Laboratories that test small components in ultra-high vacuum lose days when one dirty sample spoils their only clean chamber. They need a dual ultra-high-vacuum chamber station with ion pumps: two independent chambers and their controllers in one open frame, run by one person standing. Either chamber must open to air while its own pump stays evacuated and the other chamber runs on. Many sites have no compressed air, so everything is worked by hand.

Samples bolt to an upward DN100 knife-edge flange (ISO 3669: 152.4 mm, 16 M8 on 130.3). House roughing lines arrive at the rear with a 108 mm O-ring flange, six M5 on 96. Each line needs a spare DN40 port, and the left one also a DN50 port facing down. The right chamber needs a removable cover with one DN40 and two DN16 ports. Controllers must fit 19-inch racks (IEC 60297).

We are a vacuum-equipment workshop. No single part can carry more than $2,000 of tooling, and one fitter assembles each station.

| Need | Target or limit |
|---|---|
| Volume | 20 a year |
| Works cost | $30,000 |
| Floor space, all projections | 800 wide x 1,050 deep mm |
| Chamber opening above floor | 1,000 to 1,450 mm |
| Mass without samples | 155 kg |
| Sample on each chamber | 15 kg |
| Pressure after baking | 1e-8 mbar |
| Nitrogen speed at chamber | 40 l/s |
| Bake, assembled | 120 °C |
| Isolating a chamber, by hand | 30 s |
| Supply, both pumps starting | 120 V, 60 Hz, 600 VA |
| Inside controllers, 60 s after unplugging | under 60 V |
| Stability, unsecured (IEC 61010-1) | 250 N push |

The designer's answer:

**Two stacks in 800 mm**

The two chambers share nothing but a frame and earthing, so I treat each as a vertical stack: chamber, valve, pump. Each pump will be a long box with its magnets at the ends, 352 mm from end to end. Laid across the frame, two of them take 704 mm, and feet that reach 93 mm out on each side bring that to 890. So the pumps lie front to back, side by side, with the stack axes 292 mm apart. The frame is 508 wide, and 694 over the feet.

The openings must be at working height. Pumps standing on the frame's floor would put them near 690 mm and leave the controllers homeless. I hang the pumps from the top of the frame instead, at 888 mm. The chamber tops come to 1,274 mm, and two 177 mm rack panels fit below.

The frame holds about 5.7 litres of metal: 15 kg in aluminium or 44 kg in steel. The station comes to about 137 kg with the first and 166 with the second, so steel loses. I use 50.8 x 6.35 angle in 6061, sawn, mitred and welded.

Each pump is carried on one side by two hangers under a flat bar, and on the other by two brass spacers on the side rail. The spacers are also the nuts of their two flange studs, so the sealing load never enters the frame. The bar is scalloped under the flange to let nuts and a socket pass from below. The valve can then come off while the pump stays hung.

**A valve worked by hand**

With the chamber at atmosphere and the pump evacuated, air pushes on the gate with 0.101 N/mm² over a 107.9 mm ring, which is 0.93 kN. The seat is in the upper port, so the mechanism stays on the clean side with the pump. The price is that air pushes the gate off its seat, and the linkage must hold it. With the O-ring's squeeze I estimate 2.4 kN.

The simplest drive is a screw that pulls the gate straight out. The carriage needs 113 mm of travel. At a 2 mm pitch that is 57 turns, or about a minute. Against a 30 mm stroke, the nut needs 83 mm more room, and the bellows, 44 mm long for 30, about 120 more. The station would grow from 922 to some 1,125 mm deep, still too much if the bonnet moved back by 20. I choose a 30 mm screw stroke and a crank linkage that multiplies it. That makes 15 turns. The screw is left-handed, so clockwise shuts.

The gate rolls forward until its nose rollers meet the end wall. The carriage runs on by 4.3 mm and drives 25° ramps under the gate's rollers, lifting it 2 mm onto the seat. The ramps ask 2.4 kN x tan 25° = 1.1 kN of the carriage. The links then pass dead centre and lock. Open, the gate's edge lies 50.5 mm from the axis of a 100 mm bore, and its nose rollers, which stand out further, just reach the bore's rim: clear, with nothing to spare.

A metal gate seal would stand a hotter bake, but 120 °C does not call for one. An FKM ring of 3.53 mm cord in a 2.6 mm deep groove is squeezed by 26%, with the gate's metal face as the stop.

The case is 33 mm thick, milled as a tray and a 4 mm plate. Across the 142.4 mm room, air stresses the plate to about p·b²/2t² = 64 MPa. I have the case vacuum brazed in one heat, because weld seams would pull at the seat and the carriage tracks. Carriage and pins are 17-4PH. Wheels and link bushes are bronze, since they run dry in vacuum, and most pins are silver plated against galling.

**Pumps from folded sheet**

I estimate 1.25 l/s for each anode cell. One element of 24 cells would give 30 l/s, short of the target before any loss in the valve. Two elements give 60. Through an estimated 380 l/s of conductance, 1/(1/60 + 1/380) leaves 52 l/s at the chamber.

The cells are 22.2 mm stainless tube, 30 long, 7 mm from titanium plates on either side. Ferrite blocks in a bent steel yoke stand 2 mm off each pocket wall.

Pressed pump shells would be neat, but a press tool breaks the $2,000 limit and the cost aim with it. The envelope is laser-cut stainless: 2.5 mm walls, bent on the brake, and a flat 3 mm floor and roof, welded on at open corners, which leave no crevice inside. The same thinking runs through the station: gaskets are laser cut, round flanges turned from bar, and the selector knobs milled from plate.

Chambers and roughing lines are standard vacuum tube, sawn and coped. Tubes sit in sockets half a flange deep and are welded from the vacuum side.

**High voltage that survives a short circuit**

A starting ion pump is nearly a short circuit. Holding 5 kV to 50 mA with a resistor would make 250 W of heat in each case. I use a transformer with magnetic shunts between its windings; 0.25 mm gaps on each side of a shunt set the current. A doubler follows. Each controller draws 2 A at most, so both take 480 VA.

Each 0.68 µF capacitor has its own 10 Mohm resistor. Even if the bleeder board fails, 5.1 kV falls to 60 V in 6.8 s x ln 85 = 30 s. A much smaller capacitor could resonate with the saturating core, so the value is not to be reduced.

An earthed sleeve covers each feedthrough, and baffles stand behind the vents. Meters, switches, connectors, rectifiers, capacitors, magnets, thrust bearings and feet are bought.

**One fitter's order of work**

The frame is welded and gets its feet and floor. Each pump is built up on its own floor plate, closed, leak tested and given its magnets. On the bench it is bolted under its bar, then lowered into the frame by eye bolts. The valve's linkage goes in with the bonnet; a shim under its anchor sets the gate to just meet the seat at dead centre. The drive nut's stop is set once the bonnet is bolted on. Valve, chamber, tee and adapter follow upward and rearward, then the controllers. Earth leads are connected first, mains last.

**Check against the brief**

- Volume: not shown; the processes suit 20 a year, but the fitter's hours are still to be added up. Only the bellows' diaphragms need a sheet-metal die, and no part an injection tool. The dies for them and for the pumps' ceramics, and the mould for the transformer's casting, must each stay under $2,000, and have yet to be quoted.
- Works cost: not costed; parts and hours must be priced before release. Folded pump envelopes, laser-cut gaskets, a welded angle frame and hand-worked valves serve it.
- Floor space: met, 694 x 922 mm over feet, handles and roughing flanges.
- Opening height: met, 1,274 mm on both chambers.
- Mass: met on estimate, about 137 kg.
- Sample: met. With 20 kg centred on a stack, the support bar's waist sees about 34 MPa and the rails' flat legs at most about 26. 6061-T6 yields at about 240, and at about 105 beside a weld.
- Pressure: to be tested; I expect about 1e-9 mbar.
- Speed: to be tested; estimate 52 l/s.
- Bake: to be tested; I design for 150 °C, with the gate's O-ring in place.
- Isolating a chamber: to be tested; 15 turns, or about 15 s at one a second. The effort depends on dry friction.
- Supply: to be tested; 480 VA by design. The first transformer must be tried on a short circuit.
- Discharge: met, 30 s on the capacitors' own resistors.
- Use standing: missed. The valve knobs are 966 mm up, but the controllers' switches and meters only 122 to 337. They must move to a panel at standing height, which is not drawn yet.
- One chamber open: to be tested, with air on each shut gate and its pump running.
- Connections: met. Sample flanges are 152.4 mm, 16 M8 on 130.3; roughing flanges 108 mm, six M5 on 96. Each line has a DN40 port, the left a DN50 facing down, the right cover one DN40 and two DN16. Rack panels are 482.6 mm wide.
- Stability: met on estimate. With the front feet beside the frame's corners, the centre of mass would lie about 160 mm behind them, and 1,325 N x 160 / 1,400 = 151 N at the top of the right chamber's gauge, 1,400 mm up, would lift the rear feet. So the front feet stand 150 mm further forward, on arms of 76.2 x 19 flat that lap the side rails by 100 mm and end behind the handles: 1,340 N x 305 / 1,400 = 292 N. Sideways it takes 1,340 N x 290 / 1,400 = 278 N. As the rear feet lift, each arm carries 670 N some 125 mm ahead of its rail, and sees about 18 MPa.

There are two weak spots. The overcurrent trip is held off while the selector is in START, so starting must be attended. That does not close it: a timer must end START by itself, and the model has none. The high-voltage connectors have no interlock, so the mains must be off for a minute before they are parted. That is a need missed: each must get one that cuts the mains and discharges the capacitors before its pins part. I have still to work out a pilot circuit through both ends of each cable that opens ahead of the pins, and the relay and resistor that empty the capacitors in that time.

I have not drawn the interlock yet: the model below still lacks it, and I will not release it without one.

design.py (build123d, millimetres) builds the pieces and their assembly, and ends with product, the parts list, where each made piece names the folder of its shop programs. Its other words: bodies: what moves as one, the first standing still; joins: how the copies of a body hold; order: each copy with the way it comes from, and how far; show: about six seconds of the product at work; carries: the load of its use; yearly: how many are made in a year; spec: the ratings, loads, sizes and flows of such a product; tools: tool points with their payload; harnesses: wires and cables with their ends, holds and runs, cut to length; fills: oil, gas, sand, potting or vacuum in a vessel, not drawn; tolerances: datums, sizes and fits that matter, by piece. Part 1 of 5:

FILE: design.py
"""Twin ultra-high-vacuum pumping station: two chambers, gate valves, ion pumps and controllers in one frame."""
from collections import namedtuple
from math import acos, atan2, copysign, cos, degrees, hypot, radians, sin, sqrt, tan

from build123d import *


LEFT, RIGHT = SIDES = (0, 1)
HAND = ("Left", "Right")
LEVEL = ("Lower", "Upper")

# ---------------------------------------------------------------- sizes: frame
FRAME_W, FRAME_D, FRAME_H, FRAME_Z = 508, 530, 858, 30
FRAME_TOP = FRAME_Z + FRAME_H
ANGLE, ANGLE_T = 50.8, 6.35
LEG_L = FRAME_H - 2 * ANGLE
TAB_L, TAB_T, FOOT_OUT = 76.2, 19, 48
ARM_L, FOOT_FORWARD = 250, 150  # with the front feet at the corners, 151 N at the top would tip the station
PAD_D, PAD_H, PAD_SEAM, FOOT_H = 90, 20, 10, 98
FLOOR_T, FLOOR_PLAY, FLOOR_SCREWS = 3, 2, (160, 470)
BAR_W, BAR_T, BAR_L, BAR_X, BAR_SCREW_Y = 50.8, 12.7, 514, 69, 228
BAR_SPARE_HOLES, BAR_HOLE, BAR_SCREW_HOLE, BAR_COUNTERSINK = (28, 61), 9, 6.6, 13.44
SCALLOP_D, HANGER_HOLE, MOUNT_HOLE = 152, 7, 9
SPACER_FLATS, RACK_SPACER_D, RACK_HOLE = 13, 12, 5.5
STACK_X, STACK_Y = 146, -80

# ---------------------------------------------------------------- sizes: knife-edge flanges (ISO 3669) and tubes
Flange = namedtuple("Flange", "d thick n circle bolt clear recess knife gasket_bore")
CF16 = Flange(34, 7.5, 6, 27, 4, 4.4, 21.4, 18.3, 16)
CF40 = Flange(70, 12.7, 6, 58.7, 6, 6.7, 48.3, 41.9, 37)
CF50 = Flange(86, 16, 8, 72.4, 8, 8.4, 61.8, 55.9, 51)
CF100 = Flange(152.4, 20, 16, 130.3, 8, 8.4, 120.6, 115.3, 101.8)
KNIFE_DEPTH, KNIFE_SLOPE, KNIFE_LAND, KNIFE_ROOT_R, RECESS_DEPTH = 0.65, 20, 0.2, 0.5, 1.2
LEAK_GROOVE_W, LEAK_GROOVE_DEPTH, EDGE = 2, 0.8, 0.5
GASKET_T, GASKET_PLAY = 2, 0.15
GAP = GASKET_T - 2 * KNIFE_DEPTH  # between two bolted faces, before the knives bite into the copper
Tube = namedtuple("Tube", "d wall")
TUBE_16, TUBE_40, TUBE_50, TUBE_75, TUBE_100 = Tube(19.05, 1.2), Tube(38.1, 1.6), Tube(50.8, 1.6), Tube(76.2, 1.6), Tube(101.6, 2.1)
WELD_PLAY, BRAZE_PLAY = 0.1, 0.1
PLATE_NUT_W, PLATE_NUT_T = 6.5, 3
Oblong = namedtuple("Oblong", "w h r at")

# ---------------------------------------------------------------- sizes: gate valve, from the middle of its bore
VALVE_Z, VALVE_HALF, VALVE_BORE, PORT_THREAD, STUD_L, STUD_DEPTH = 966, 37.5, 100, 15, 40, 11
CASE_W, CASE_H, CASE_PLATE_T, CASE_SIDE_T, CASE_END_T, CASE_BEVEL = 152.4, 33, 4, 5, 8, 2
ROOM_W, ROOM_H, ROOM_END = CASE_W - 2 * CASE_SIDE_T, CASE_H - 2 * CASE_PLATE_T, 60
SEAT_D, SEAT_Z, ROOM_R = 118, ROOM_H / 2, 5.2
CASE_SOCKET, SOCKET_DEPTH = Oblong(CASE_W + BRAZE_PLAY, CASE_H + BRAZE_PLAY, CASE_BEVEL + BRAZE_PLAY, (0, 0)), 5
BONNET_Y, BONNET_W, BONNET_H, BONNET_R = -224, 180, 78, 4  # it is bolted face to face, so its gasket has no part in the linkage's reach
BODY_FLANGE_T, BONNET_T = (26, 11), (15, 20)
BONNET_ROW_Z, BONNET_END_X, BONNET_END_Z = 33, 83, 15
BONNET_ROW_X = ((-66, -33, 0, 33, 66), (-72, -52, -12, 12, 52, 72))
BONNET_BOLTS = [[(x, s * BONNET_ROW_Z) for s in (1, -1) for x in row] + [(a * BONNET_END_X, b * BONNET_END_Z) for a in (-1, 1) for b in (1, -1)] for row in BONNET_ROW_X]
MOUTH_W, MOUTH_H, MOUTH_R = 144, ROOM_H + 0.6, 3.2
SEAL_W, SEAL_H, SEAL_R, SEAL_BAND = 156, 54, 9, 5.5
RIDGE_IN, RIDGE_LAND, RIDGE_FLANK, RIDGE_BITE = 3, 0.1, 30, 0.15  # 65 kN sinks the knives into annealed copper
RIDGE_DEPTH = GASKET_T / 2 - RIDGE_BITE
RIDGE_H = RECESS_DEPTH - RIDGE_DEPTH
RIDGE_ROOT = RIDGE_LAND + 2 * RIDGE_H * tan(radians(RIDGE_FLANK))
BONNET_SEAM_AT, BONNET_SEAM = 8, 0.6
STEM_X, BONNET_HOLE, BONNET_THREAD_DEPTH, BONNET_SPARE_AT, BONNET_SPARE_DEPTH = 32, 6.6, 11, (-33, 18), 5

# Gate and carriage, drawn shut, with the gate's face on the seat as a metal stop
GATE_D, GATE_TOP, GATE_UNDER, GATE_LIFT = 117, SEAT_Z, 6, 2
ORING_BORE, ORING_CORD, GROOVE_W, GROOVE_MOUTH, GROOVE_DEPTH, GROOVE_FLANK = 104.4, 3.53, 6.3, 3.3, 2.6, 55  # AS568-243, squeezed by 26%
GROOVE_R = (ORING_BORE + ORING_CORD) / 2
RIB_X, RIB_W, RIB_L = 41, 10, 54
LUG_W, LUG_Y, LUG_UNDER = 18, 34, -7.5
ROLLER_D, ROLLER_W, ROLLER_Z = 15, 14, -2
ROLLER_Y = ROOM_END - ROLLER_D / 2
PLAY = 0.2  # beside each link and wheel
RAMP, RAMP_Y, RAMP_Z, RAMP_SPARE, RAMP_ROLLER_D, RAMP_PIN = 25, 20, -3, 1, 9, 5
RAMP_X, RAMP_L = RIB_X + RIB_W / 2, GATE_LIFT / sin(radians(RAMP))
CARRIAGE_W, CARRIAGE_AFT, CARRIAGE_FORE, CARRIAGE_UNDER, CARRIAGE_PIN_Y = 138, -82, 54, -11.7, -66
CARRIAGE_TOP = GATE_UNDER - GATE_LIFT
WHEEL_D, WHEEL_W, WHEEL_X, WHEEL_Y = 24, 12, 56.5, 46
WHEEL_Z = (WHEEL_D - ROOM_H) / 2
SIDE_PLAY, SIDE_WHEEL_Y, SIDE_ROLLER_Y, SIDE_ROLLER_D, SIDE_ROLLER_W, SIDE_PIN = 0.1, -74, 2, 16, 6, 4
SIDE_WHEEL_X, SIDE_ROLLER_X = [(ROOM_W - d) / 2 - SIDE_PLAY for d in (WHEEL_D, SIDE_ROLLER_D)]
PIN_D, PIN_PLAY, ROLLER_PLAY, PRESS, PIN_SEAT = 6, 0.05, 0.03, 0.03, 8.5
BUSH_PLAY = 0.08  # pressing a bush in closes its bore by 0.02 to 0.03, and leaves 0.05 to run in
AXLE_D, RAMP_AXLE_D, SIDE_AXLE_D = 7, 6, 5
TIGHT = 0.02  # off the holes that take dowels
SPRING_D, SPRING_WIRE, SPRING_COILS, SPRING_FREE, SPRING_Y, SPRING_POCKET = 7.5, 1, 14, 46, (2, 38), 8.5
AXLE_DEPTH, VENT_D = 11, 1.5
RIB_SLOTS = [Oblong(RIB_W + 1 + PLAY, RIB_L + 16, 4.5, (s * (RIB_X + (PLAY - 1) / 2), 2)) for s in (-1, 1)]
CARRIAGE_WINDOW, SPRING_BAY, LINK_BAY = Oblong(54, 44, 6.5, (0, -28)), Oblong(54, 56, 6.5, (0, 36)), Oblong(CARRIAGE_W + 14, 34, 6.5, (0, SIDE_WHEEL_Y))
BAY_W = 18
WHEEL_BAYS = [Oblong(BAY_W, WHEEL_D + 5, 3.2, (a * (WHEEL_X + BAY_W / 2), b * WHEEL_Y)) for a in (-1, 1) for b in (-1, 1)]
SIDE_BAYS = [Oblong(BAY_W, BAY_W, 3.2, (s * (SIDE_ROLLER_X + PLAY), SIDE_ROLLER_Y)) for s in (-1, 1)]
RAMP_SLOT = Oblong(RAMP_L + 2 * RAMP_SPARE + RAMP_ROLLER_D, RAMP_ROLLER_D + PIN_PLAY, RAMP_ROLLER_D, (RAMP_L / 2, 0))

# Over-centre linkage
ANCHOR_X, ANCHOR_Y, ANCHOR_FOOT_T, ANCHOR_SEAT, ANCHOR_THREAD, SHIM_T = 54, -213, 3, 3.2, 8.5, 1
ANCHOR_FOOT, ANCHOR_SCREWS = Oblong(17, 24, 3.2, (8.5, 0)), ((11, -7.5), (11, 7.5))
ANCHOR_POCKET = Oblong(ANCHOR_FOOT.w + PLAY, ANCHOR_FOOT.h + PLAY, ANCHOR_FOOT.r, (ANCHOR_X + ANCHOR_FOOT.at[0], 0))
ANCHOR_H = ANCHOR_Y - BONNET_Y + ANCHOR_SEAT - SHIM_T
LINK_W, LINK_T, UPPER_T = 14, 6, 4
UPPER_L, PAST_CENTRE, STEM_LINK_L, STOP_L, STOP_PIN, DOG_PLAY = 99, 1, 23, 16, 4, 0.5
CRANK_L, CRANK_LEAD, CRANK_BRACE = 25.5, 25, 40  # the crank leads its link, which keeps the stem link within 11 degrees of the stem
LINK_HALF, LEDGE_Z = LINK_T / 2 + PLAY + UPPER_T, -LINK_T / 2 - PLAY
LINK_BUSH_D, TOW_BUSH_D = 8, 9
CLIP_GROOVE = (5, 0.75)  # DIN 6799 size 5
UPPER_ANGLE = degrees(atan2(CARRIAGE_PIN_Y - ANCHOR_Y, -ANCHOR_X)) - PAST_CENTRE
CRANK_PIN, ELBOW = [(ANCHOR_X + r * cos(radians(a)), ANCHOR_Y + r * sin(radians(a))) for r, a in ((CRANK_L, UPPER_ANGLE + CRANK_LEAD), (UPPER_L, UPPER_ANGLE))]
LOWER_L, LOWER_ANGLE = hypot(CARRIAGE_PIN_Y - ELBOW[1], ELBOW[0]), degrees(atan2(CARRIAGE_PIN_Y - ELBOW[1], -ELBOW[0]))
STEM_PIN_Y = CRANK_PIN[1] - sqrt(STEM_LINK_L**2 - (CRANK_PIN[0] - STEM_X) ** 2)
STEM_LINK_ANGLE = degrees(acos((CRANK_PIN[0] - STEM_X) / STEM_LINK_L))

# Actuator
STROKE, SCREW_D, SCREW_PITCH = 30, 10, 2  # left-handed, so that turning clockwise shuts the valve
KNOB_TURN = 360 * STROKE / SCREW_PITCH
STEM_D, FORK_D, DISK_D, DISK_AT, DISK_T, STEM_END, STEM_THREAD = 16, 16, 28, 225, 3, 291, 8
STEM_BORE = (SCREW_D + 0.5, STROKE + 4)
BELLOWS_D, BELLOWS_BORE, CAP_AT, CAP_T, CAP_SPIGOT = 32, 20, 274, 10, 2
LIP_T, LIP_NECK = 0.3, 2  # the bellows' end diaphragms are edge welded to lips of their own diameter
BELLOWS_L = CAP_AT - LIP_NECK - DISK_AT - DISK_T
TUBE_AT, SEAM_D, SEAM_HALF = 227, 36.9, 3  # the tube's seam to the cap lies 0.6 deep, so that its bead clears the standpipe
BUSH_D, BUSH_L, NUT_D, NUT_L = 19, 20, 37, 20
GUIDE_R, GUIDE_D, GUIDE_L, GUIDE_TAIL_D, GUIDE_POINT, NUT_SETTINGS = 15, 4, 64, 3, 1, 6
GUIDE_SEAT, GUIDE_DEPTH, GUIDE_SOCKET, GUIDE_END_PLAY = 4.1, 5, 3.3, 0.5
NUT_AT = CAP_AT + CAP_T
FORK_NOSE, FORK_THROAT, FINE_PITCH, RELIEF_W, SCREW_RELIEF = 7, 7, 1, 2, (7.4, 4)
COLLAR_AT, COLLAR_D, COLLAR_T = NUT_AT + NUT_L + STROKE, 23, 5
THRUST_AT, THRUST_D, THRUST_T, RACE_T = COLLAR_AT + COLLAR_T, 24, 4, 1  # AXK 1024 between two AS 1024: 5 N m against the stop is 6 kN of its 25
JOURNAL_AT, JOURNAL_D, JOURNAL_L = THRUST_AT + THRUST_T, 13, 10
BORE_END, HUB_AT, HUB_D = COLLAR_AT + 1, JOURNAL_AT + JOURNAL_L + THRUST_T + PLAY, (THRUST_D + 1, THRUST_D - 1)
SCREW_AT, SCREW_END, SET_SCREW_AT = 290, (368, 396), (362, 380)
SET_SCREW_L, SET_POINT_D, SET_POINT_L, SET_SOCKET = 16, 4, 3, (4.1, 2.5)  # ISO 4028 M6
STANDPIPE_AT, BREATHER_D, BREATHER_AT, BREATHER_ANGLE = [t - BONNET_Y for t in BONNET_T], 3, 308, 25
STANDPIPE_FLANGE_D, STANDPIPE_FLANGE_T, STANDPIPE_FLATS, STANDPIPE_NECK, STANDPIPE_D = 88, 8, (52, 78), (51, 62), 76
STANDPIPE_CONE, STANDPIPE_END, STANDPIPE_HOLE = ((266, 289), (312, 322)), (354, 358), (5.5, BONNET_HOLE)
STANDPIPE_SCREWS = [[(a * x, b * z) for b in (1, -1) for a in (-1, 1)] for x, z in ((32, 18), (20, BONNET_ROW_Z))]
KNOB_D, KNOB_END, SET_SCREW_ANGLE, SET_SCREW_R, KEY_HOLE, KNOB_VENT = (76, 73), (370, 434), (5, 235), 20, 8, 6
HANDLE_D, HANDLE_L, HANDLE_AT, HANDLE_THREAD = (9.5, 12.7), (53, 38), ((-31, -4), (16, 17)), 9
HANDLE_HOLE, HANDLE_NECK = HANDLE_THREAD + 3.5, 4.6

# ---------------------------------------------------------------- sizes: chamber and roughing line
CHAMBER_H, PORT_REACH = 270, 118
CHAMBER_Z = VALVE_Z + VALVE_HALF + GAP
CHAMBER_TOP, LINE_Z = CHAMBER_Z + CHAMBER_H, CHAMBER_Z + CHAMBER_H / 2
TEE_HALF, TEE_RISE, REDUCER_T, REDUCER_BORE, REDUCER_THREADS = 90, 79, 17.5, 35, (10, 12.5)
TEE_Y = PORT_REACH + GAP + TEE_HALF
ADAPTER_Y = TEE_Y + TEE_HALF + GAP
CAN_Y, CAN_L, CAN_PLATE_T, DRAIN_Y, DRAIN_DROP = 360, 86, 3, 392, 83
END_FLANGE_D, END_FLANGE_T, END_FLANGE_CIRCLE, END_FLANGE_HOLES, END_FLANGE_BOLT = 108, 8, 96, 6, 5
COVER_TOP = CHAMBER_TOP + GAP + CF100.thick
CENTRE_SPIGOT_D, CENTRE_SPIGOT_L = 38, 14
SLANT, SLANT_X, SLANT_REACH, SLANT_SOCKET, SLANT_BORE = 36, 47, 30.5, 12, 16.5
GAUGE_L, OCTAL_CIRCLE, OCTAL_PIN, OCTAL_KEY, OCTAL_L = 84, 17.5, 2.4, 7.8, 11

# ---------------------------------------------------------------- sizes: ion pump
PUMP_FACE = VALVE_Z - VALVE_HALF - GAP
PUMP_SEAT, PUMP_BEVEL = PUMP_FACE - CF100.thick, (4, 6)
PUMP_Z, PUMP_H, PUMP_PLATE_T, PUMP_WALL = 640, 192, 3, 2.5
PLENUM_W, PLENUM_L, POCKET_W, PUMP_L, PUMP_END_L, WELD_BEVEL = 134, 120, 58, 352, 18, 1.5
CORNER_LAP = 0.5
HANGER_T, HANGER_W, HANGER_H, HANGER_REACH, HANGER_X, HANGERS_Y = 5, 24, 88, 100, 87, (-40, 40)
BOSS_D, BOSS_H, BOSS_THREAD, YOKE_STUD_PITCH, PUMP_FOOT = 14, 12, 9, 54, (57, 45)
YOKE_W, YOKE_T, YOKE_L, YOKE_H, YOKE_R, YOKE_Y, YOKE_HOLE = 132, 10, 106, 207, 12, 117, 7
YOKE_Z = PUMP_Z - PUMP_PLATE_T - YOKE_T
MAGNET = (25, 100, 150)  # 2 clear of the pocket on each side
SHROUD_T, SHROUD_H, SHROUD_Z, SHROUD_RETURN, SHROUD_SCREW_PITCH, SHROUD_THREAD = 1, 162, 733, 35, 34, 8
# Pumping elements and feedthrough
CELL, CELL_L, CELL_COLUMNS, CELL_ROWS, CATHODE_GAP = Tube(22.2, 0.5), 30, 4, 6, 7
STRAP_T, STRAP_W = 0.8, 20
INSULATOR_D, INSULATOR_L, SPIGOT_D, SPIGOT_L, SPIGOT_HOLE = 12, 13.5, 6, 2.5, 6.3
SHIELD_D, SHIELD_BORE, SHIELD_H, SHIELD_FLOOR = 18, 16, 7, 0.8
BRACKET_W, BRACKET_H, BRACKET_T = CELL_L + 2 * CATHODE_GAP, 14, 1.5
TONGUE_W, TONGUE_REACH = 16, PUMP_L / 2 - PUMP_WALL - YOKE_Y
CATHODE_L, CATHODE_H, CATHODE_T, CATHODE_SCREW_Y, CATHODE_SCREW_EDGE = 100, 185, 1.5, 38, 7.5  # 3 clear of the floor, over the bracket's weld
ANODE_L, ANODE_H = CELL_COLUMNS * CELL.d, CELL_ROWS * CELL.d
ELEMENT_HALF = ANODE_H / 2 + STRAP_T + INSULATOR_L + SHIELD_FLOOR + BRACKET_H
ELEMENT_Z = PUMP_Z + ELEMENT_HALF
BUS_D, BUS_L, POST_D, POST_Y, POST_OVER = 4, 2 * (YOKE_Y - STRAP_T) - ANODE_L, 8, 30, 8
FEED_Z, FEED_REACH, FEED_NOSE_D, FEED_NOSE_L, FEED_THREAD = 884, 99, 18, 20, 10
FEED_SHOULDER_D, FEED_BORE, FEED_SOCKET = 19.5, 11, 5
CERAMIC_D, CERAMIC_BORE, CERAMIC_L, CERAMIC_SOCKET, FEED_PIN_D = 12.7, 6, 45, 4, 3
KOVAR_D, FEED_COLLAR_L, FEED_CAP_T, FEED_HUB = 14.4, 12, 1, (5, 6)
FEED_END = FEED_REACH + GAP + CF16.thick + FEED_NOSE_L
CERAMIC_END = FEED_END - FEED_SOCKET + FEED_COLLAR_L - CERAMIC_SOCKET + CERAMIC_L
SLEEVE_D, SLEEVE_BORE, SLEEVE_END = 24, 21, 253
PLUG_D, PLUG_L, PLUG_SPIGOT, PLUG_BOOT_AT, PLUG_BOOT_L = 20, 22, 14, 15, 42
SLEEVE_L, LINER_L = SLEEVE_END - FEED_END + FEED_THREAD, SLEEVE_END - PLUG_SPIGOT - FEED_END - 0.3
LINER_BORES, LINER_DEPTH = (15, 3.5), 80

# ---------------------------------------------------------------- sizes: controller, from the middle of its panel's face
PANEL_W, PANEL_H, PANEL_T, RACK_HOLES, RACK_PITCH = 482.6, 177, 3, (465.1, 101.6), 177.8  # IEC 60297, 4 units
PANEL_Y, PANEL_Z = -228, (154.3, 154.3 + RACK_PITCH)
RACK_SPACER_L = PANEL_Y + FRAME_D / 2 - ANGLE_T
LEG_SPARE_HOLES = ((499,), (420, 499))
GRIP_X, GRIP_W, GRIP_H = 226, 16, 78
METER_AT, METER_W, METER_H, METER_T, METER_BARREL, METER_STUDS = (-134, 5), 120, 100, 15, 70, (96, 76)
WINDOW_W, WINDOW_H, WINDOW_Z, NEEDLE_Z, NEEDLE_L, NEEDLE_SWING, HOOD_D, HOOD_Z = 106, 54, 19, -5, 44, 90, 48, -20
GUARD_W, GUARD_OUT, GUARD_D, GUARD_R, GUARD_Z, GUARD_THREAD = 157, 27, 7, 11, 5, 9
SELECTOR_AT, SELECTOR_TICKS, SELECTOR_SET = (19, -20), range(-90, 91, 30), (-90, -60)
TICK_R, TICK_L = 30, 16
DIAL_KNOB_D, DIAL_KNOB_H, DIAL_KNOB_OUT, DIAL_BEVEL, DIAL_CAP_D, POINTER_H = 32, 18, 3, 5, 18, 10
FLUTE_D, FLUTE_R, FLUTE_FLOOR, DIAL_SHAFT, DIAL_SEAT, DIAL_SCREW_Z, FLAT_DEPTH = 10, 19, 3, 6, 12, 7, 1
LAMP_AT, MAINS_AT, FUSE_AT = (130, 23), (132, -32), (180, 60)
BUSHING_D, LEVER_THROW, LEVER_PIVOT, TOGGLE_KEY_D, TOGGLE_KEY_AT = 12, 25, 2, 3, 12
CHASSIS_W, CHASSIS_D, CHASSIS_H, SHEET_T, CHASSIS_RETURN, CHASSIS_LIP = 416, 155, 162, 1.5, 20, 15
CHASSIS_BACK, CHASSIS_MID = PANEL_T + CHASSIS_D, PANEL_T + CHASSIS_D / 2
DECK_Z = SHEET_T - CHASSIS_H / 2
PANEL_SCREWS, CASE_SCREW_PITCH, CASE_SCREW_Z = (394, 144), 100, 72
# Inside and rear of the controller
TRANSFORMER_AT, TRANSFORMER_HOLES = (112, 102), (90, 72)
CAPACITOR_AT, CAPACITOR_D, CAPACITOR_H, CAPACITOR_BUSH_H = ((20, 78), (20, 128)), 45, 85, 28
RECTIFIERS_AT, RECTIFIER_SIZE, RECTIFIER_FOOT, RECTIFIER_PITCH = ((-62, 139), (-154, 139)), (60, 20, 22), (80, 4), 70
BLEEDER_AT, BLEEDER_SIZE, METER_BOARD_AT, METER_BOARD_SIZE = (-108, 99), (160, 50), (-108, 41), (160, 56)
BLEEDER_PADS, PAD_HOLE = {"HV": (50, 1), "RETURN": (-53, 14), "OUT": (5, 14), "EARTH": (-67, 13)}, 1.5
BOARD_T, BOARD_R, BOARD_EDGE, STANDOFF_H = 1.6, 2, 5, 16
HV_SOCKET_AT, INLET_AT, EARTH_AT, INLET_CUT, INLET_SCREWS = (-150, 20), (120, 50), (180, 50), (28, 20), 40
HV_SOCKET_OUT, CLINCH_HOLE, CLINCH_M3_HOLE = 16, 5.4, 4.2
SOCKET_BORE, SOCKET_FLOOR, SOCKET_PIN_D, SOCKET_PIN_L = 8, -8, 1.5, 6  # 10 kV bayonet pair: the pin lies 18 down the bore, and the screens meet first
BAYONET_STUD_D, BAYONET_SPAN, BAYONET_AT, BAYONET_TURN = 2, 16, 11, 60
BAYONET_D, BAYONET_SLEEVE, BAYONET_BODY_D, BAYONET_BODY_END, BAYONET_END = 18, (5, 24), 13, 40, 50
EARTH_STUDS_AT, LID_STUD_AT, PANEL_STUD_AT, FLOOR_STUD_AT = ((65, 68), (-190, 62), (-192, -20), (188, -15)), (-139, 66), (METER_AT[0], 49), (188, 95)
INTERLOCK_AT, INTERLOCK_SIZE, INTERLOCK_HOLES = (176, 71), (28, 16, 10.3), ((-11.1, -5.15), (11.1, 5.15))
VENT_W, VENT_H, VENT_PITCH, VENT_COUNT, VENTS_AT = 30, 3, (34, 6), (3, 4), ((112, -38), (-50, 54))
BAFFLE_T, BAFFLE_W, BAFFLE_H, BAFFLE_GAP, BAFFLE_PITCH = 1, 126, 52, 7, 112  # no straight wire through a slot passes its edge
MOUNT_W, MOUNT_H, WALL_MOUNT_AT, FLOOR_MOUNTS_AT, REAR_MOUNTS_AT = 19, 4.5, (90, 50), ((75, 41), (15, 41)), ((5, 17), (-72, 17))
METER_BACK, METER_POSTS = -32, ((-18, 0), (18, 0))

# Current-limiting transformer on EI 114 laminations, with a magnetic shunt in each window between its coils
MAINS_VOLTS, MAINS_HZ, MAINS_AMPS, WINDING_VOLTS, WINDING_AMPS = 120, 60, 2, 1800, 0.12
PRIMARY_TURNS, PRIMARY_WIRE, SECONDARY_TURNS, SECONDARY_WIRE = 186, 0.85, 3000, 0.2
LIMB, CORE_STACK, LAMINATION, CORE_HOLE, CORE_LIFT, CORE_FOOT = 19, 50, 0.5, 4.5, 4, 19
CORE_W, CORE_H, CORE_WINDOW = 6 * LIMB, 5 * LIMB, 3 * LIMB
CORE_Z = CORE_LIFT + CORE_H / 2
SHUNT_H, SHUNT_GAP = 20, 0.25  # the gaps set the current on short circuit
FORMER_PLAY, FORMER_WALL, CHEEK_T, COIL_BUILD, BARRIER_L, BARRIER_T = 0.25, 1.5, 3, 14, 64, 2
FORMER_L = (CORE_WINDOW - SHUNT_H) / 2
COIL_L, COIL_IN = FORMER_L - 2 * CHEEK_T, FORMER_PLAY + FORMER_WALL
COIL_OUT = COIL_IN + COIL_BUILD
RESIN_T, HV_LEAD_D = 2.5, 3.2  # the secondary swings to 5.6 kV above the core, and is cast in epoxy with its leads
CASTING_OUT = LIMB - FORMER_PLAY
SECONDARY_L, SECONDARY_IN, SECONDARY_OUT = FORMER_L - 2 * RESIN_T, FORMER_PLAY + RESIN_T, CASTING_OUT - RESIN_T
CUT_OUT_W, CUT_OUT_T, CUT_OUT_L = 16, 5, 16  # it opens the primary if a shorted rectifier or capacitor overheats the secondary
CUT_OUT_AT = (0, -CORE_STACK / 2 - CASTING_OUT - (CUT_OUT_T + PLAY) / 2)

# Solder tags of the bought parts, each from its root to its tip along the part's Z
Tags = namedtuple("Tags", "root tip at")
TAG_W, TAG_T, TAG_EYE = 4, 0.8, 2.4  # an eye takes two wires
INLET_TAGS = Tags(-18, -26, {"L": (7, 2), "N": (-7, 2), "PE": (0, -4)})
FUSE_TAGS = Tags(-34, -40, {"1": (0, 3.5), "2": (0, -3.5)})
LAMP_TAGS = Tags(-28, -34, FUSE_TAGS.at)
INTERLOCK_TAGS = Tags(INTERLOCK_SIZE[2], 17, {"1": (-4, 0), "2": (4, 0)})
CUT_OUT_TAGS = Tags(0, -7, INTERLOCK_TAGS.at)
TOGGLE_TAGS = Tags(-25, -31, {"1": (5, 9), "2": (5, -9), "3": (-5, 9), "4": (-5, -9)})
SELECTOR_WAYS = {**{str(k + 1): a for k, a in enumerate(SELECTOR_TICKS)}, "B": 150, "B2": 180, "B1": 210}  # pole A switches the meter, pole B the trip
SELECTOR_TAGS = Tags(-27, -33, {"A": (0, 0), **{tag: (13 * sin(radians(a)), 13 * cos(radians(a))) for tag, a in SELECTOR_WAYS.items()}})
CAPACITOR_TAGS = Tags(CAPACITOR_H + CAPACITOR_BUSH_H, CAPACITOR_H + CAPACITOR_BUSH_H + 6, {"1": (-12, 0), "2": (12, 0)})
RECTIFIER_TAGS = Tags(RECTIFIER_SIZE[2], RECTIFIER_SIZE[2] + 7, {"A": (-18, 0), "K": (18, 0)})
SOCKET_TAGS = Tags(-24, -30, {"1": (0, 0)})
LUG_TAGS = Tags(0, 7, {"1": (-22, 0)})

# ---------------------------------------------------------------- sizes: cables outside
COAX_D, HANK_AT, HANK_R, HANK_LOBE, HANK_TURNS, HANK_PITCH = 5, (132, 180, 308), 30, 34, 3, 6
HANK_TIE = (30, 2 * HANK_TURNS * HANK_PITCH + COAX_D + 1, 8)
WIRE_NUT_AT, WIRE_NUT_LEAN, WIRE_NUT_D, WIRE_NUT_L = (-80, -130, 474), 15, (15, 11), 32


# ---------------------------------------------------------------- features that many pieces share
def outline(points, plane=Plane.XY):
    with BuildSketch(plane) as sketch:
        Polygon(*points, align=None)
    return sketch.sketch


def turned(profile, mode=Mode.ADD):
    """Revolves (radius, z) points about Z."""
    revolve(outline(profile, Plane.XZ), Axis.Z, mode=mode)


def rounds(d, start, end, at=((0, 0),), plane=Plane.XY, mode=Mode.ADD):
    """Round bosses along the plane's normal."""
    with BuildSketch(plane.offset(start)) as sketch:
        with Locations(*at):
            Circle(d / 2)
    extrude(sketch.sketch, end - start, dir=plane.z_dir, mode=mode)


def holes(d, start, end, at=((0, 0),), plane=Plane.XY):
    rounds(d, start, end, at, plane, Mode.SUBTRACT)


def pads(w, h, start, end, r=0, at=((0, 0),), plane=Plane.XY, mode=Mode.ADD):
    """Rectangular pads along the plane's normal, with corner radius r."""
    with BuildSketch(plane.offset(start)) as sketch:
        with Locations(*at):
            if not r:
                Rectangle(w, h)
            elif 2 * r < min(w, h):
                RectangleRounded(w, h, r)
            else:
                SlotOverall(max(w, h), min(w, h), rotation=90 * (h > w))
    extrude(sketch.sketch, end - start, dir=plane.z_dir, mode=mode)


def pockets(w, h, start, end, r=0, at=((0, 0),), plane=Plane.XY):
    pads(w, h, start, end, r, at, plane, Mode.SUBTRACT)


def windows(oblongs, start, end, plane=Plane.XY):
    for w, h, r, at in oblongs:
        pockets(w, h, start, end, r, [at], plane)


def mouths(d, *ends, size=0.3):
    """Lead-ins on a bore along Z; each end is its z and the way that it looks."""
    for z, way in ends:
        turned([(0, z), (d / 2 + size, z), (d / 2, z - way * size), (0, z - way * size)], Mode.SUBTRACT)


def folded(middle, t, r, plane=Plane.XY):
    """The section of a sheet that is bent at right angles along its middle line, with inside radius r."""
    points = [Vector(*p) for p in middle]
    ways = [(b - a).normalized() for a, b in zip(points, points[1:])]
    normals = [Vector(-w.Y, w.X) * (t / 2) for w in ways]
    shifts = [normals[0], *(a + b for a, b in zip(normals, normals[1:])), normals[-1]]
    with BuildSketch(plane) as sketch:
        Polygon(*[p - s for p, s in zip(points, shifts)], *[p + s for p, s in zip(points, shifts)][::-1], align=None)
        for point, shift, before, after in zip(points[1:], shifts[1:], ways, ways[1:]):
            inward = shift * before.cross(after).Z
            fillet(sketch.vertices().sort_by_distance(point - inward)[0], r + t)
            fillet(sketch.vertices().sort_by_distance(point + inward)[0], r)
    return sketch.sketch


def polar(r, angle):
    return r * cos(radians(angle)), r * sin(radians(angle))


def corners(w, h, centre=(0, 0)):
    return [(centre[0] + a * w / 2, centre[1] + b * h / 2) for a in (-1, 1) for b in (-1, 1)]


def bolt_circle(cf):
    """Bolt places; they straddle the Y axis, on which the leak-test grooves lie."""
    return [polar(cf.circle / 2, 90 + (k + 0.5) * 360 / cf.n) for k in range(cf.n)]


def flange_disc(cf, thick, bevel=(EDGE, EDGE)):
    r = cf.d / 2
    turned([(0, 0), (r - bevel[0], 0), (r, -bevel[1]), (r, EDGE - thick), (r - EDGE, -thick), (0, -thick)])


def knife_edge(cf, z=0, way=1):
    """Gasket recess, knife edge and leak-test grooves in the face at z, which looks along way."""
    wall, tip = cf.recess / 2, cf.knife / 2
    root = KNIFE_DEPTH + (wall - tip - KNIFE_LAND / 2) * tan(radians(KNIFE_SLOPE))
    depths = [(0, 0), (wall, 0), (wall, root), (tip + KNIFE_LAND / 2, KNIFE_DEPTH), (tip - KNIFE_LAND / 2, KNIFE_DEPTH), (tip - KNIFE_LAND / 2, RECESS_DEPTH), (0, RECESS_DEPTH)]
    with BuildSketch(Plane.XZ) as section:
        Polygon(*[(r, z - way * depth) for r, depth in depths], align=None)
        fillet(section.vertices().sort_by_distance((wall, z - way * root))[0], KNIFE_ROOT_R)
    revolve(section.sketch, Axis.Z, mode=Mode.SUBTRACT)
    pockets(LEAK_GROOVE_W, (cf.d - cf.recess) / 2 + 1, z - way * LEAK_GROOVE_DEPTH, z, at=[(0, s * (cf.d + cf.recess) / 4) for s in (-1, 1)])


def bore(tube):
    return tube.d - 2 * tube.wall


def ring(d, hole, length):
    with BuildPart() as part:
        rounds(d, 0, length)
        holes(hole, 0, length)
    return part.part


def plate(w, h, t, r=0, hole=0, at=((0, 0),)):
    with BuildPart() as part:
        pads(w, h, 0, t, r)
        if hole:
            holes(hole, 0, t, at)
    return part.part


def weld_flange(cf, tube, tapped=False, bevel=(EDGE, EDGE)):
    """Face at z = 0; the tube sits in a socket of half the thickness and is welded from inside."""
    with BuildPart() as part:
        flange_disc(cf, cf.thick, bevel)
        knife_edge(cf)
        holes(bore(tube), -cf.thick, 0)
        holes(tube.d + WELD_PLAY, -cf.thick, -cf.thick / 2)
        holes(cf.bolt if tapped else cf.clear, -cf.thick, 0, bolt_circle(cf))
    return part.part


def run_tube(tube, length, branch=None, at=0):
    """A tube along Z from 0, with an opening toward +Y for a branch."""
    with BuildPart() as part:
        rounds(tube.d, 0, length)
        holes(bore(tube), 0, length)
        if branch:
            holes(min(bore(branch), bore(tube) - 1), -tube.d, 0, [(0, at)], Plane.XZ)
    return part.part


def branch_tube(tube, run, reach):
    """A tube along Z up to reach, with a saddle that sits on a run along Y through the origin."""
    with BuildPart() as part:
        rounds(tube.d, sqrt(run.d**2 - bore(tube) ** 2) / 2 - tube.wall, reach)
        holes(bore(tube), 0, reach)
        holes(run.d, -tube.d, tube.d, plane=Plane.XZ)
    return part.part


# ---------------------------------------------------------------- frame
ANGLE_SECTION = [(0, 0), (ANGLE, 0), (ANGLE, ANGLE_T), (ANGLE_T, ANGLE_T), (ANGLE_T, ANGLE), (0, ANGLE)]
MOUNT_X, MOUNT_Y = polar(CF100.circle / 2, 180 / CF100.n)  # the two flange studs over a side rail
SPACER_L = PUMP_SEAT - FRAME_TOP


def rail(length, hole=0, at=()):
    """Angle along X, heel on the axis, mitred in its flat leg."""
    with BuildPart() as part:
        extrude(outline(ANGLE_SECTION, Plane.YZ), length / 2, both=True)
        extrude(outline([(-length / 2, 0), (length / 2, 0), (length / 2 - ANGLE, ANGLE), (ANGLE - length / 2, ANGLE)]), ANGLE, mode=Mode.INTERSECT)
        if hole:
            holes(hole, 0, ANGLE_T, at)
    return part.part


def make_bottom_cross_rail():
    return rail(FRAME_W, 4, [(s * FLOOR_SCREWS[0] / 2, (FRAME_D - FLOOR_SCREWS[1]) / 2) for s in (-1, 1)])  # tapped holes


def make_bottom_side_rail():
    return rail(FRAME_D)


def make_top_cross_rail():
    return rail(FRAME_W, 6.6, [(s * BAR_X, FRAME_D / 2 - BAR_SCREW_Y) for s in (-1, 1)])


def make_left_top_rail():
    return rail(FRAME_D, MOUNT_HOLE, [(STACK_Y + s * MOUNT_Y, FRAME_W / 2 - STACK_X - MOUNT_X) for s in (-1, 1)])


def make_right_top_rail():
    with BuildPart() as part:
        mirror(make_left_top_rail(), Plane.YZ)
    return part.part


def make_rear_leg():
    with BuildPart() as part:
        extrude(outline(ANGLE_SECTION), LEG_L)
    return part.part


def front_leg(side):
    heights = [z + s * RACK_HOLES[1] / 2 for z in PANEL_Z for s in (-1, 1)] + list(LEG_SPARE_HOLES[side])
    with BuildPart() as part:
        extrude(outline(ANGLE_SECTION), LEG_L)
        holes(RACK_HOLE, -ANGLE_T, ANGLE_T, [((FRAME_W - RACK_HOLES[0]) / 2, z - FRAME_Z - ANGLE) for z in heights], (Plane.XZ, Plane.YZ)[side])
    return part.part


def make_left_front_leg():
    return front_leg(LEFT)


def make_right_front_leg():
    return front_leg(RIGHT)


def make_foot_tab():
    return plate(TAB_L, ANGLE, TAB_T, hole=11, at=[(FOOT_OUT - TAB_L / 2, 0)])


def make_foot_arm():
    """It holds a front foot forward of the frame, and runs back along the side rail; turned over, it serves the other side."""
    with BuildPart() as part:
        pads(TAB_L, ARM_L, 0, TAB_T, at=[(0, (ARM_L - ANGLE) / 2)])
        holes(11, 0, TAB_T, [(FOOT_OUT - TAB_L / 2, 0)])
    return part.part


def make_foot_pad():
    r = PAD_D / 2
    with BuildPart() as part:
        turned([(0, 0), (r - 1, 0), (r, 1), (r, PAD_SEAM - 1), (r - 1.5, PAD_SEAM), (r, PAD_SEAM + 1), (r, PAD_H - 6), (r - 3, PAD_H - 3), (12, PAD_H), (5, PAD_H), (5, PAD_H / 2), (0, PAD_H / 2)])
    return part.part


def make_foot_stud():
    with BuildPart() as part:
        rounds(10, PAD_H / 2, FOOT_H - 10)
        pads(7, 7, FOOT_H - 10, FOOT_H, 1)
    return part.part


def make_floor_panel():
    return plate(FRAME_W - 2 * (ANGLE_T + FLOOR_PLAY), FRAME_D - 2 * (ANGLE_T + FLOOR_PLAY), FLOOR_T, 8, 5, corners(*FLOOR_SCREWS))


def bar_places(side):
    """Screws and plain holes."""
    way = (-1, 1)[side]
    threads = [(way * (STACK_X - HANGER_X - BAR_X), STACK_Y + y) for y in HANGERS_Y]
    return [(0, s * BAR_SCREW_Y) for s in (-1, 1)], [(0, y) for y in BAR_SPARE_HOLES], threads, (way * (STACK_X - BAR_X), STACK_Y)


def support_bar(side):
    """Under the flange it is cut right through, so that the seal's nuts and a socket pass from below."""
    screws, plain, threads, axis = bar_places(side)
    with BuildPart() as part:
        pads(BAR_W, BAR_L, 0, BAR_T)
        with Locations(*[(*at, BAR_T) for at in screws]):
            CounterSinkHole(BAR_SCREW_HOLE / 2, BAR_COUNTERSINK / 2, counter_sink_angle=90)
        holes(BAR_HOLE, 0, BAR_T, plain)
        holes(6, 0, BAR_T, threads)
        holes(SCALLOP_D, 0, BAR_T, [axis])
    return part.part


def make_left_support_bar():
    return support_bar(LEFT)


def make_right_support_bar():
    return support_bar(RIGHT)


def hexagon(flats, start, end, mode=Mode.ADD):
    with BuildSketch(Plane.XY.offset(start)) as sketch:
        RegularPolygon(flats / 2, 6, major_radius=False)
    extrude(sketch.sketch, end - start, mode=mode)


def make_rail_spacer():
    """It is the nut of its flange stud; a bolt of its own holds it to the rail. With that bolt out, a key draws the stud down through it."""
    with BuildPart() as part:
        hexagon(SPACER_FLATS, 0, SPACER_L)
        holes(CF100.bolt, 0, SPACER_L)
    return part.part


def make_rack_spacer():
    return ring(RACK_SPACER_D, RACK_HOLE, RACK_SPACER_L)


# ---------------------------------------------------------------- chambers and roughing lines
def make_cf100_flange():
    return weld_flange(CF100, TUBE_100)


def make_cf50_flange():
    return weld_flange(CF50, TUBE_50)


def make_cf50_tapped_flange():
    return weld_flange(CF50, TUBE_50, tapped=True)


def make_cf16_flange():
    return weld_flange(CF16, TUBE_16)


def gasket(cf):
    return ring(cf.recess - GASKET_PLAY, cf.gasket_bore, GASKET_T)


def make_cf100_gasket():
    return gasket(CF100)


def make_cf50_gasket():
    return gasket(CF50)


def make_cf40_gasket():
    return gasket(CF40)


def make_cf16_gasket():
    return gasket(CF16)


def make_chamber_tube():
    return run_tube(TUBE_100, CHAMBER_H - CF100.thick, TUBE_50, (CHAMBER_H - CF100.thick) / 2)


def make_port_tube():
    return branch_tube(TUBE_50, TUBE_100, PORT_REACH - CF50.thick / 2)


def make_tee_run():
    return run_tube(TUBE_50, 2 * TEE_HALF - CF50.thick, TUBE_50, TEE_HALF - CF50.thick / 2)


def make_tee_branch():
    return branch_tube(TUBE_50, TUBE_50, TEE_RISE - CF50.thick / 2)


def make_reducer_flange():
    """CF40 above, CF50 below, both tapped blind."""
    with BuildPart() as part:
        flange_disc(CF50, REDUCER_T)
        knife_edge(CF40._replace(d=CF50.d))
        knife_edge(CF50, -REDUCER_T, -1)
        holes(REDUCER_BORE, -REDUCER_T, 0)
        holes(CF40.bolt, -REDUCER_THREADS[0], 0, bolt_circle(CF40))
        holes(CF50.bolt, -REDUCER_T, REDUCER_THREADS[1] - REDUCER_T, bolt_circle(CF50))
    return part.part


def blank_flange(cf):
    with BuildPart() as part:
        flange_disc(cf, cf.thick)
        knife_edge(cf)
        holes(cf.clear, -cf.thick, 0, bolt_circle(cf))
    return part.part


def make_cf40_blank():
    return blank_flange(CF40)


def make_cf16_blank():
    return blank_flange(CF16)


def make_adapter_neck():
    return run_tube(TUBE_50, CAN_Y + CAN_PLATE_T - ADAPTER_Y - CF50.thick / 2)


def make_adapter_plate():
    return ring(bore(TUBE_75) - WELD_PLAY, TUBE_50.d + WELD_PLAY, CAN_PLATE_T)


def make_left_adapter_tube():
    return run_tube(TUBE_75, CAN_L, TUBE_50, DRAIN_Y - CAN_Y)


def make_right_adapter_tube():
    return run_tube(TUBE_75, CAN_L)


def make_down_branch():
    return branch_tube(TUBE_50, TUBE_75, DRAIN_DROP - CF50.thick / 2)


END_FLANGE_PLACES = [polar(END_FLANGE_CIRCLE / 2, 90 + k * 360 / END_FLANGE_HOLES) for k in range(END_FLANGE_HOLES)]


def make_roughing_flange():
    """Its flat face at z = 0 takes the O-ring of the roughing line."""
    with BuildPart() as part:
        rounds(END_FLANGE_D, -END_FLANGE_T, 0)
        chamfer(part.edges().filter_by(GeomType.CIRCLE), EDGE)
        holes(bore(TUBE_75), -END_FLANGE_T, 0)
        holes(TUBE_75.d + WELD_PLAY, -END_FLANGE_T, -END_FLANGE_T / 2)
        holes(END_FLANGE_BOLT, -END_FLANGE_T, 0, END_FLANGE_PLACES)
    return part.part


def make_cover_flange():
    """CF100 face down at z = 0, with a centre port and two slanted ones."""
    with BuildPart() as part:
        rounds(CF100.d, 0, CF100.thick)
        chamfer(part.edges().filter_by(GeomType.CIRCLE), EDGE)
        knife_edge(CF100, 0, -1)
        holes(CF100.clear, 0, CF100.thick, bolt_circle(CF100))
        holes(REDUCER_BORE, 0, CF100.thick)
        holes(CENTRE_SPIGOT_D + WELD_PLAY, CF100.thick - CENTRE_SPIGOT_L, CF100.thick)
        for s in (-1, 1):
            slant = Plane(Pos(s * SLANT_X, 0, CF100.thick) * Rot(0, s * SLANT, 0))
            holes(SLANT_BORE, -2 * CF100.thick, 0, plane=slant)
            holes(TUBE_16.d + WELD_PLAY, -SLANT_SOCKET, SLANT_SOCKET, plane=slant)
    return part.part


def make_centre_flange():
    with BuildPart() as part:
        flange_disc(CF40, CF40.thick)
        rounds(CENTRE_SPIGOT_D, -CF40.thick - CENTRE_SPIGOT_L, -CF40.thick)
        knife_edge(CF40)
        holes(REDUCER_BORE, -CF40.thick - CENTRE_SPIGOT_L, 0)
        holes(CF40.bolt, -CF40.thick, 0, bolt_circle(CF40))
    return part.part


def make_slant_tube():
    return run_tube(TUBE_16, SLANT_SOCKET + SLANT_REACH - CF16.thick / 2)


def make_gauge_tube():
    """CF16 face down at z = 0; its readout plugs onto the octal base."""
    r = CF16.d / 2
    with BuildPart() as part:
        turned([(7.5, 0), (r, 0), (r, CF16.thick), (9, CF16.thick), (9, 32), (13, 34), (13, 39), (12, 40), (12, 67), (13.5, 68), (13.5, 74), (12, 75), (12, GAUGE_L), (0, GAUGE_L), (0, 60), (7.5, 60)])
        knife_edge(CF16, 0, -1)
        holes(CF16.clear, 0, CF16.thick, bolt_circle(CF16))
        for s in (-1, 1):
            rounds(5.5, s * 12, s * 16, [(0, 36)], Plane.YZ)
        rounds(OCTAL_PIN, GAUGE_L, GAUGE_L + OCTAL_L, [polar(OCTAL_CIRCLE / 2, 45 * k) for k in range(8)])
        rounds(OCTAL_KEY, GAUGE_L, GAUGE_L + OCTAL_L + 3)
    return part.part


# ---------------------------------------------------------------- gate valves: case and bonnet
def make_port_flange():
    """CF100, tapped blind; the end of its spigot is the gate's seat."""
    with BuildPart() as part:
        flange_disc(CF100, VALVE_HALF - CASE_H / 2)
        rounds(SEAT_D, SEAT_Z - VALVE_HALF, CASE_H / 2 - VALVE_HALF)
        knife_edge(CF100)
        holes(VALVE_BORE, SEAT_Z - VALVE_HALF, 0)
        holes(CF100.bolt, -PORT_THREAD, 0, bolt_circle(CF100))
    return part.part


CASE_START, CASE_END = [BONNET_Y + t - SOCKET_DEPTH for t in BODY_FLANGE_T], ROOM_END + CASE_END_T


def case_half(side, height):
    """Its outer face is at z = 0, round the port; what is higher than a plate is hollowed to a tray."""
    start = CASE_START[side]
    with BuildPart() as part:
        pads(CASE_W, CASE_END - start, 0, height, at=[(0, (CASE_END + start) / 2)])
        chamfer(part.edges().filter_by(Axis.Y).group_by(Axis.Z)[0], CASE_BEVEL)
        holes(SEAT_D + BRAZE_PLAY, 0, CASE_PLATE_T)
        if height > CASE_PLATE_T:
            pockets(ROOM_W, 2 * (ROOM_END - start), CASE_PLATE_T, height, ROOM_R, [(0, start)])
    return part.part


def make_left_case_plate():
    return case_half(LEFT, CASE_PLATE_T)


def make_right_case_plate():
    return case_half(RIGHT, CASE_PLATE_T)


def make_left_case_tray():
    return case_half(LEFT, CASE_H - CASE_PLATE_T)


def make_right_case_tray():
    return case_half(RIGHT, CASE_H - CASE_PLATE_T)


def seal_outline(inset, start, end, mode):
    pads(SEAL_W - 2 * inset, SEAL_H - 2 * inset, start, end, SEAL_R - inset, mode=mode)

def bonnet_knife():
    """A knife edge round the mouth, standing on z = 0."""
    with BuildPart(mode=Mode.PRIVATE) as part:
        for plane, inset, mode in ((Plane.XY, RIDGE_IN - RIDGE_ROOT / 2, Mode.ADD), (-Plane.XY.offset(RIDGE_H), RIDGE_IN + RIDGE_LAND / 2, Mode.SUBTRACT)):
            with BuildSketch(plane) as sketch:
                RectangleRounded(SEAL_W - 2 * inset, SEAL_H - 2 * inset, SEAL_R - inset)
            extrude(sketch.sketch, RIDGE_H, taper=RIDGE_FLANK, mode=mode)
    return part.part


def bonnet_seal(way):
    """Gasket well, knife edge and leak-test grooves in the face at z = 0, which looks along way."""
    seal_outline(-GASKET_PLAY, -way * RECESS_DEPTH, 0, Mode.SUBTRACT)
    add(Rot(90 - 90 * way, 0, 0) * Pos(0, 0, -RECESS_DEPTH) * bonnet_knife())
    pockets((BONNET_W - SEAL_W) / 2 + 1, LEAK_GROOVE_W, -way * LEAK_GROOVE_DEPTH, 0, at=[(s * (BONNET_W + SEAL_W) / 4, 0) for s in (-1, 1)])


def body_flange(side):
    t = BODY_FLANGE_T[side]
    with BuildPart() as part:
        pads(BONNET_W, BONNET_H, -t, 0, BONNET_R)
        bonnet_seal(1)
        pockets(MOUTH_W, MOUTH_H, -t, 0, MOUTH_R)
        windows([CASE_SOCKET], -t, SOCKET_DEPTH - t)
        holes((BONNET_HOLE, 6)[side], -t, 0, BONNET_BOLTS[side])
    return part.part


def make_left_body_flange():
    return body_flange(LEFT)


def make_right_body_flange():
    return body_flange(RIGHT)


def bonnet_plate(side):
    t = BONNET_T[side]
    with BuildPart() as part:
        pads(BONNET_W, BONNET_H, 0, t, BONNET_R)
        chamfer(part.edges().group_by(Axis.Z)[-1], EDGE)
        bonnet_seal(-1)
        holes(bore(TUBE_40), 0, t, [(STEM_X, 0)])
        holes(TUBE_40.d + WELD_PLAY, TUBE_AT + BONNET_Y, t, [(STEM_X, 0)])  # the tube stands on this shoulder, and is welded from inside
        holes(BONNET_HOLE, 0, t, BONNET_BOLTS[side])
        windows([ANCHOR_POCKET], 0, ANCHOR_SEAT)
        holes(4, 0, ANCHOR_SEAT + ANCHOR_THREAD, [(ANCHOR_X + x, z) for x, z in ANCHOR_SCREWS])
        if side == LEFT:
            holes(5, t - BONNET_THREAD_DEPTH, t, [(STEM_X + x, z) for x, z in STANDPIPE_SCREWS[LEFT]])
        else:
            holes(4, t - BONNET_SPARE_DEPTH, t, [BONNET_SPARE_AT])
            with BuildSketch(Plane.XY.offset(BONNET_SEAM_AT)) as seam:
                RectangleRounded(BONNET_W, BONNET_H, BONNET_R)
                RectangleRounded(BONNET_W - 2 * BONNET_SEAM, BONNET_H - 2 * BONNET_SEAM, BONNET_R - BONNET_SEAM, mode=Mode.SUBTRACT)
            extrude(seam.sketch, BONNET_SEAM, mode=Mode.SUBTRACT)
    return part.part


def make_left_bonnet_plate():
    return bonnet_plate(LEFT)


def make_right_bonnet_plate():
    return bonnet_plate(RIGHT)


def bonnet_gasket_blank():
    with BuildPart() as part:
        seal_outline(0, -GASKET_T / 2, GASKET_T / 2, Mode.ADD)
        seal_outline(SEAL_BAND, -GASKET_T / 2, GASKET_T / 2, Mode.SUBTRACT)
    return part.part


def make_bonnet_gasket():
    """As both knives have bitten it."""
    with BuildPart() as part:
        add(bonnet_gasket_blank())
        for turn in (0, 180):
            add(Rot(turn, 0, 0) * Pos(0, 0, -RECESS_DEPTH) * bonnet_knife(), mode=Mode.SUBTRACT)
    return part.part


# ---------------------------------------------------------------- gate valves: the mechanism in vacuum
def make_gate():
    """A dovetail groove keeps the O-ring; the hole at which its cutter enters vents it."""
    floor, lip = GATE_TOP - GROOVE_DEPTH, GROOVE_MOUTH / 2
    flank = [(lip, GATE_TOP), (lip, floor + (GROOVE_W / 2 - lip) * tan(radians(GROOVE_FLANK))), (GROOVE_W / 2, floor)]
    with BuildPart() as part:
        pads(LUG_W, GATE_D / 2 - LUG_Y, LUG_UNDER, GATE_UNDER, at=[(0, (GATE_D / 2 + LUG_Y) / 2)])
        rounds(GATE_D, LUG_UNDER, GATE_UNDER, mode=Mode.INTERSECT)
        rounds(GATE_D, GATE_UNDER, GATE_TOP)
        chamfer(part.edges().group_by(Axis.Z)[-1], EDGE)
        pads(RIB_W, RIB_L, LUG_UNDER, GATE_UNDER, 1, [(s * RIB_X, 0) for s in (-1, 1)])
        turned([(GROOVE_R + x, z) for x, z in flank] + [(GROOVE_R - x, z) for x, z in flank[::-1]], Mode.SUBTRACT)
        holes(GROOVE_W - 0.1, floor, GATE_TOP, [(0, -GROOVE_R)])
        holes(RAMP_PIN, -GATE_D / 2, GATE_D / 2, [(s * RAMP_Y, RAMP_Z) for s in (-1, 1)], Plane.YZ)
        holes(RAMP_PIN, -LUG_W, LUG_W, [(ROLLER_Y, ROLLER_Z)], Plane.YZ)
        holes(VENT_D, LUG_UNDER, ROLLER_Z, [(0, ROLLER_Y)])  # it vents the room between the nose rollers' pins
        holes(SPRING_POCKET, -SPRING_Y[1], -LUG_Y, [(0, ROLLER_Z)], Plane.XZ)
    return part.part


def make_gate_o_ring():  # as it is before the seat squeezes it
    with BuildPart() as part:
        Torus((ORING_BORE + ORING_CORD) / 2, ORING_CORD / 2)
    return part.part


RAMP_PLANES = [Plane((0, y, RAMP_Z), x_dir=(0, *polar(1, -RAMP)), z_dir=(1, 0, 0)) for y in (-RAMP_Y, RAMP_Y)]
VENT_PLACES = corners(2 * (WHEEL_X - AXLE_DEPTH + VENT_D), 2 * WHEEL_Y)
LEDGE_PINS = {PIN_D: [(-SIDE_WHEEL_X, SIDE_WHEEL_Y), (0, CARRIAGE_PIN_Y), (SIDE_WHEEL_X, SIDE_WHEEL_Y)], SIDE_PIN: [(s * SIDE_ROLLER_X, SIDE_ROLLER_Y) for s in (-1, 1)]}
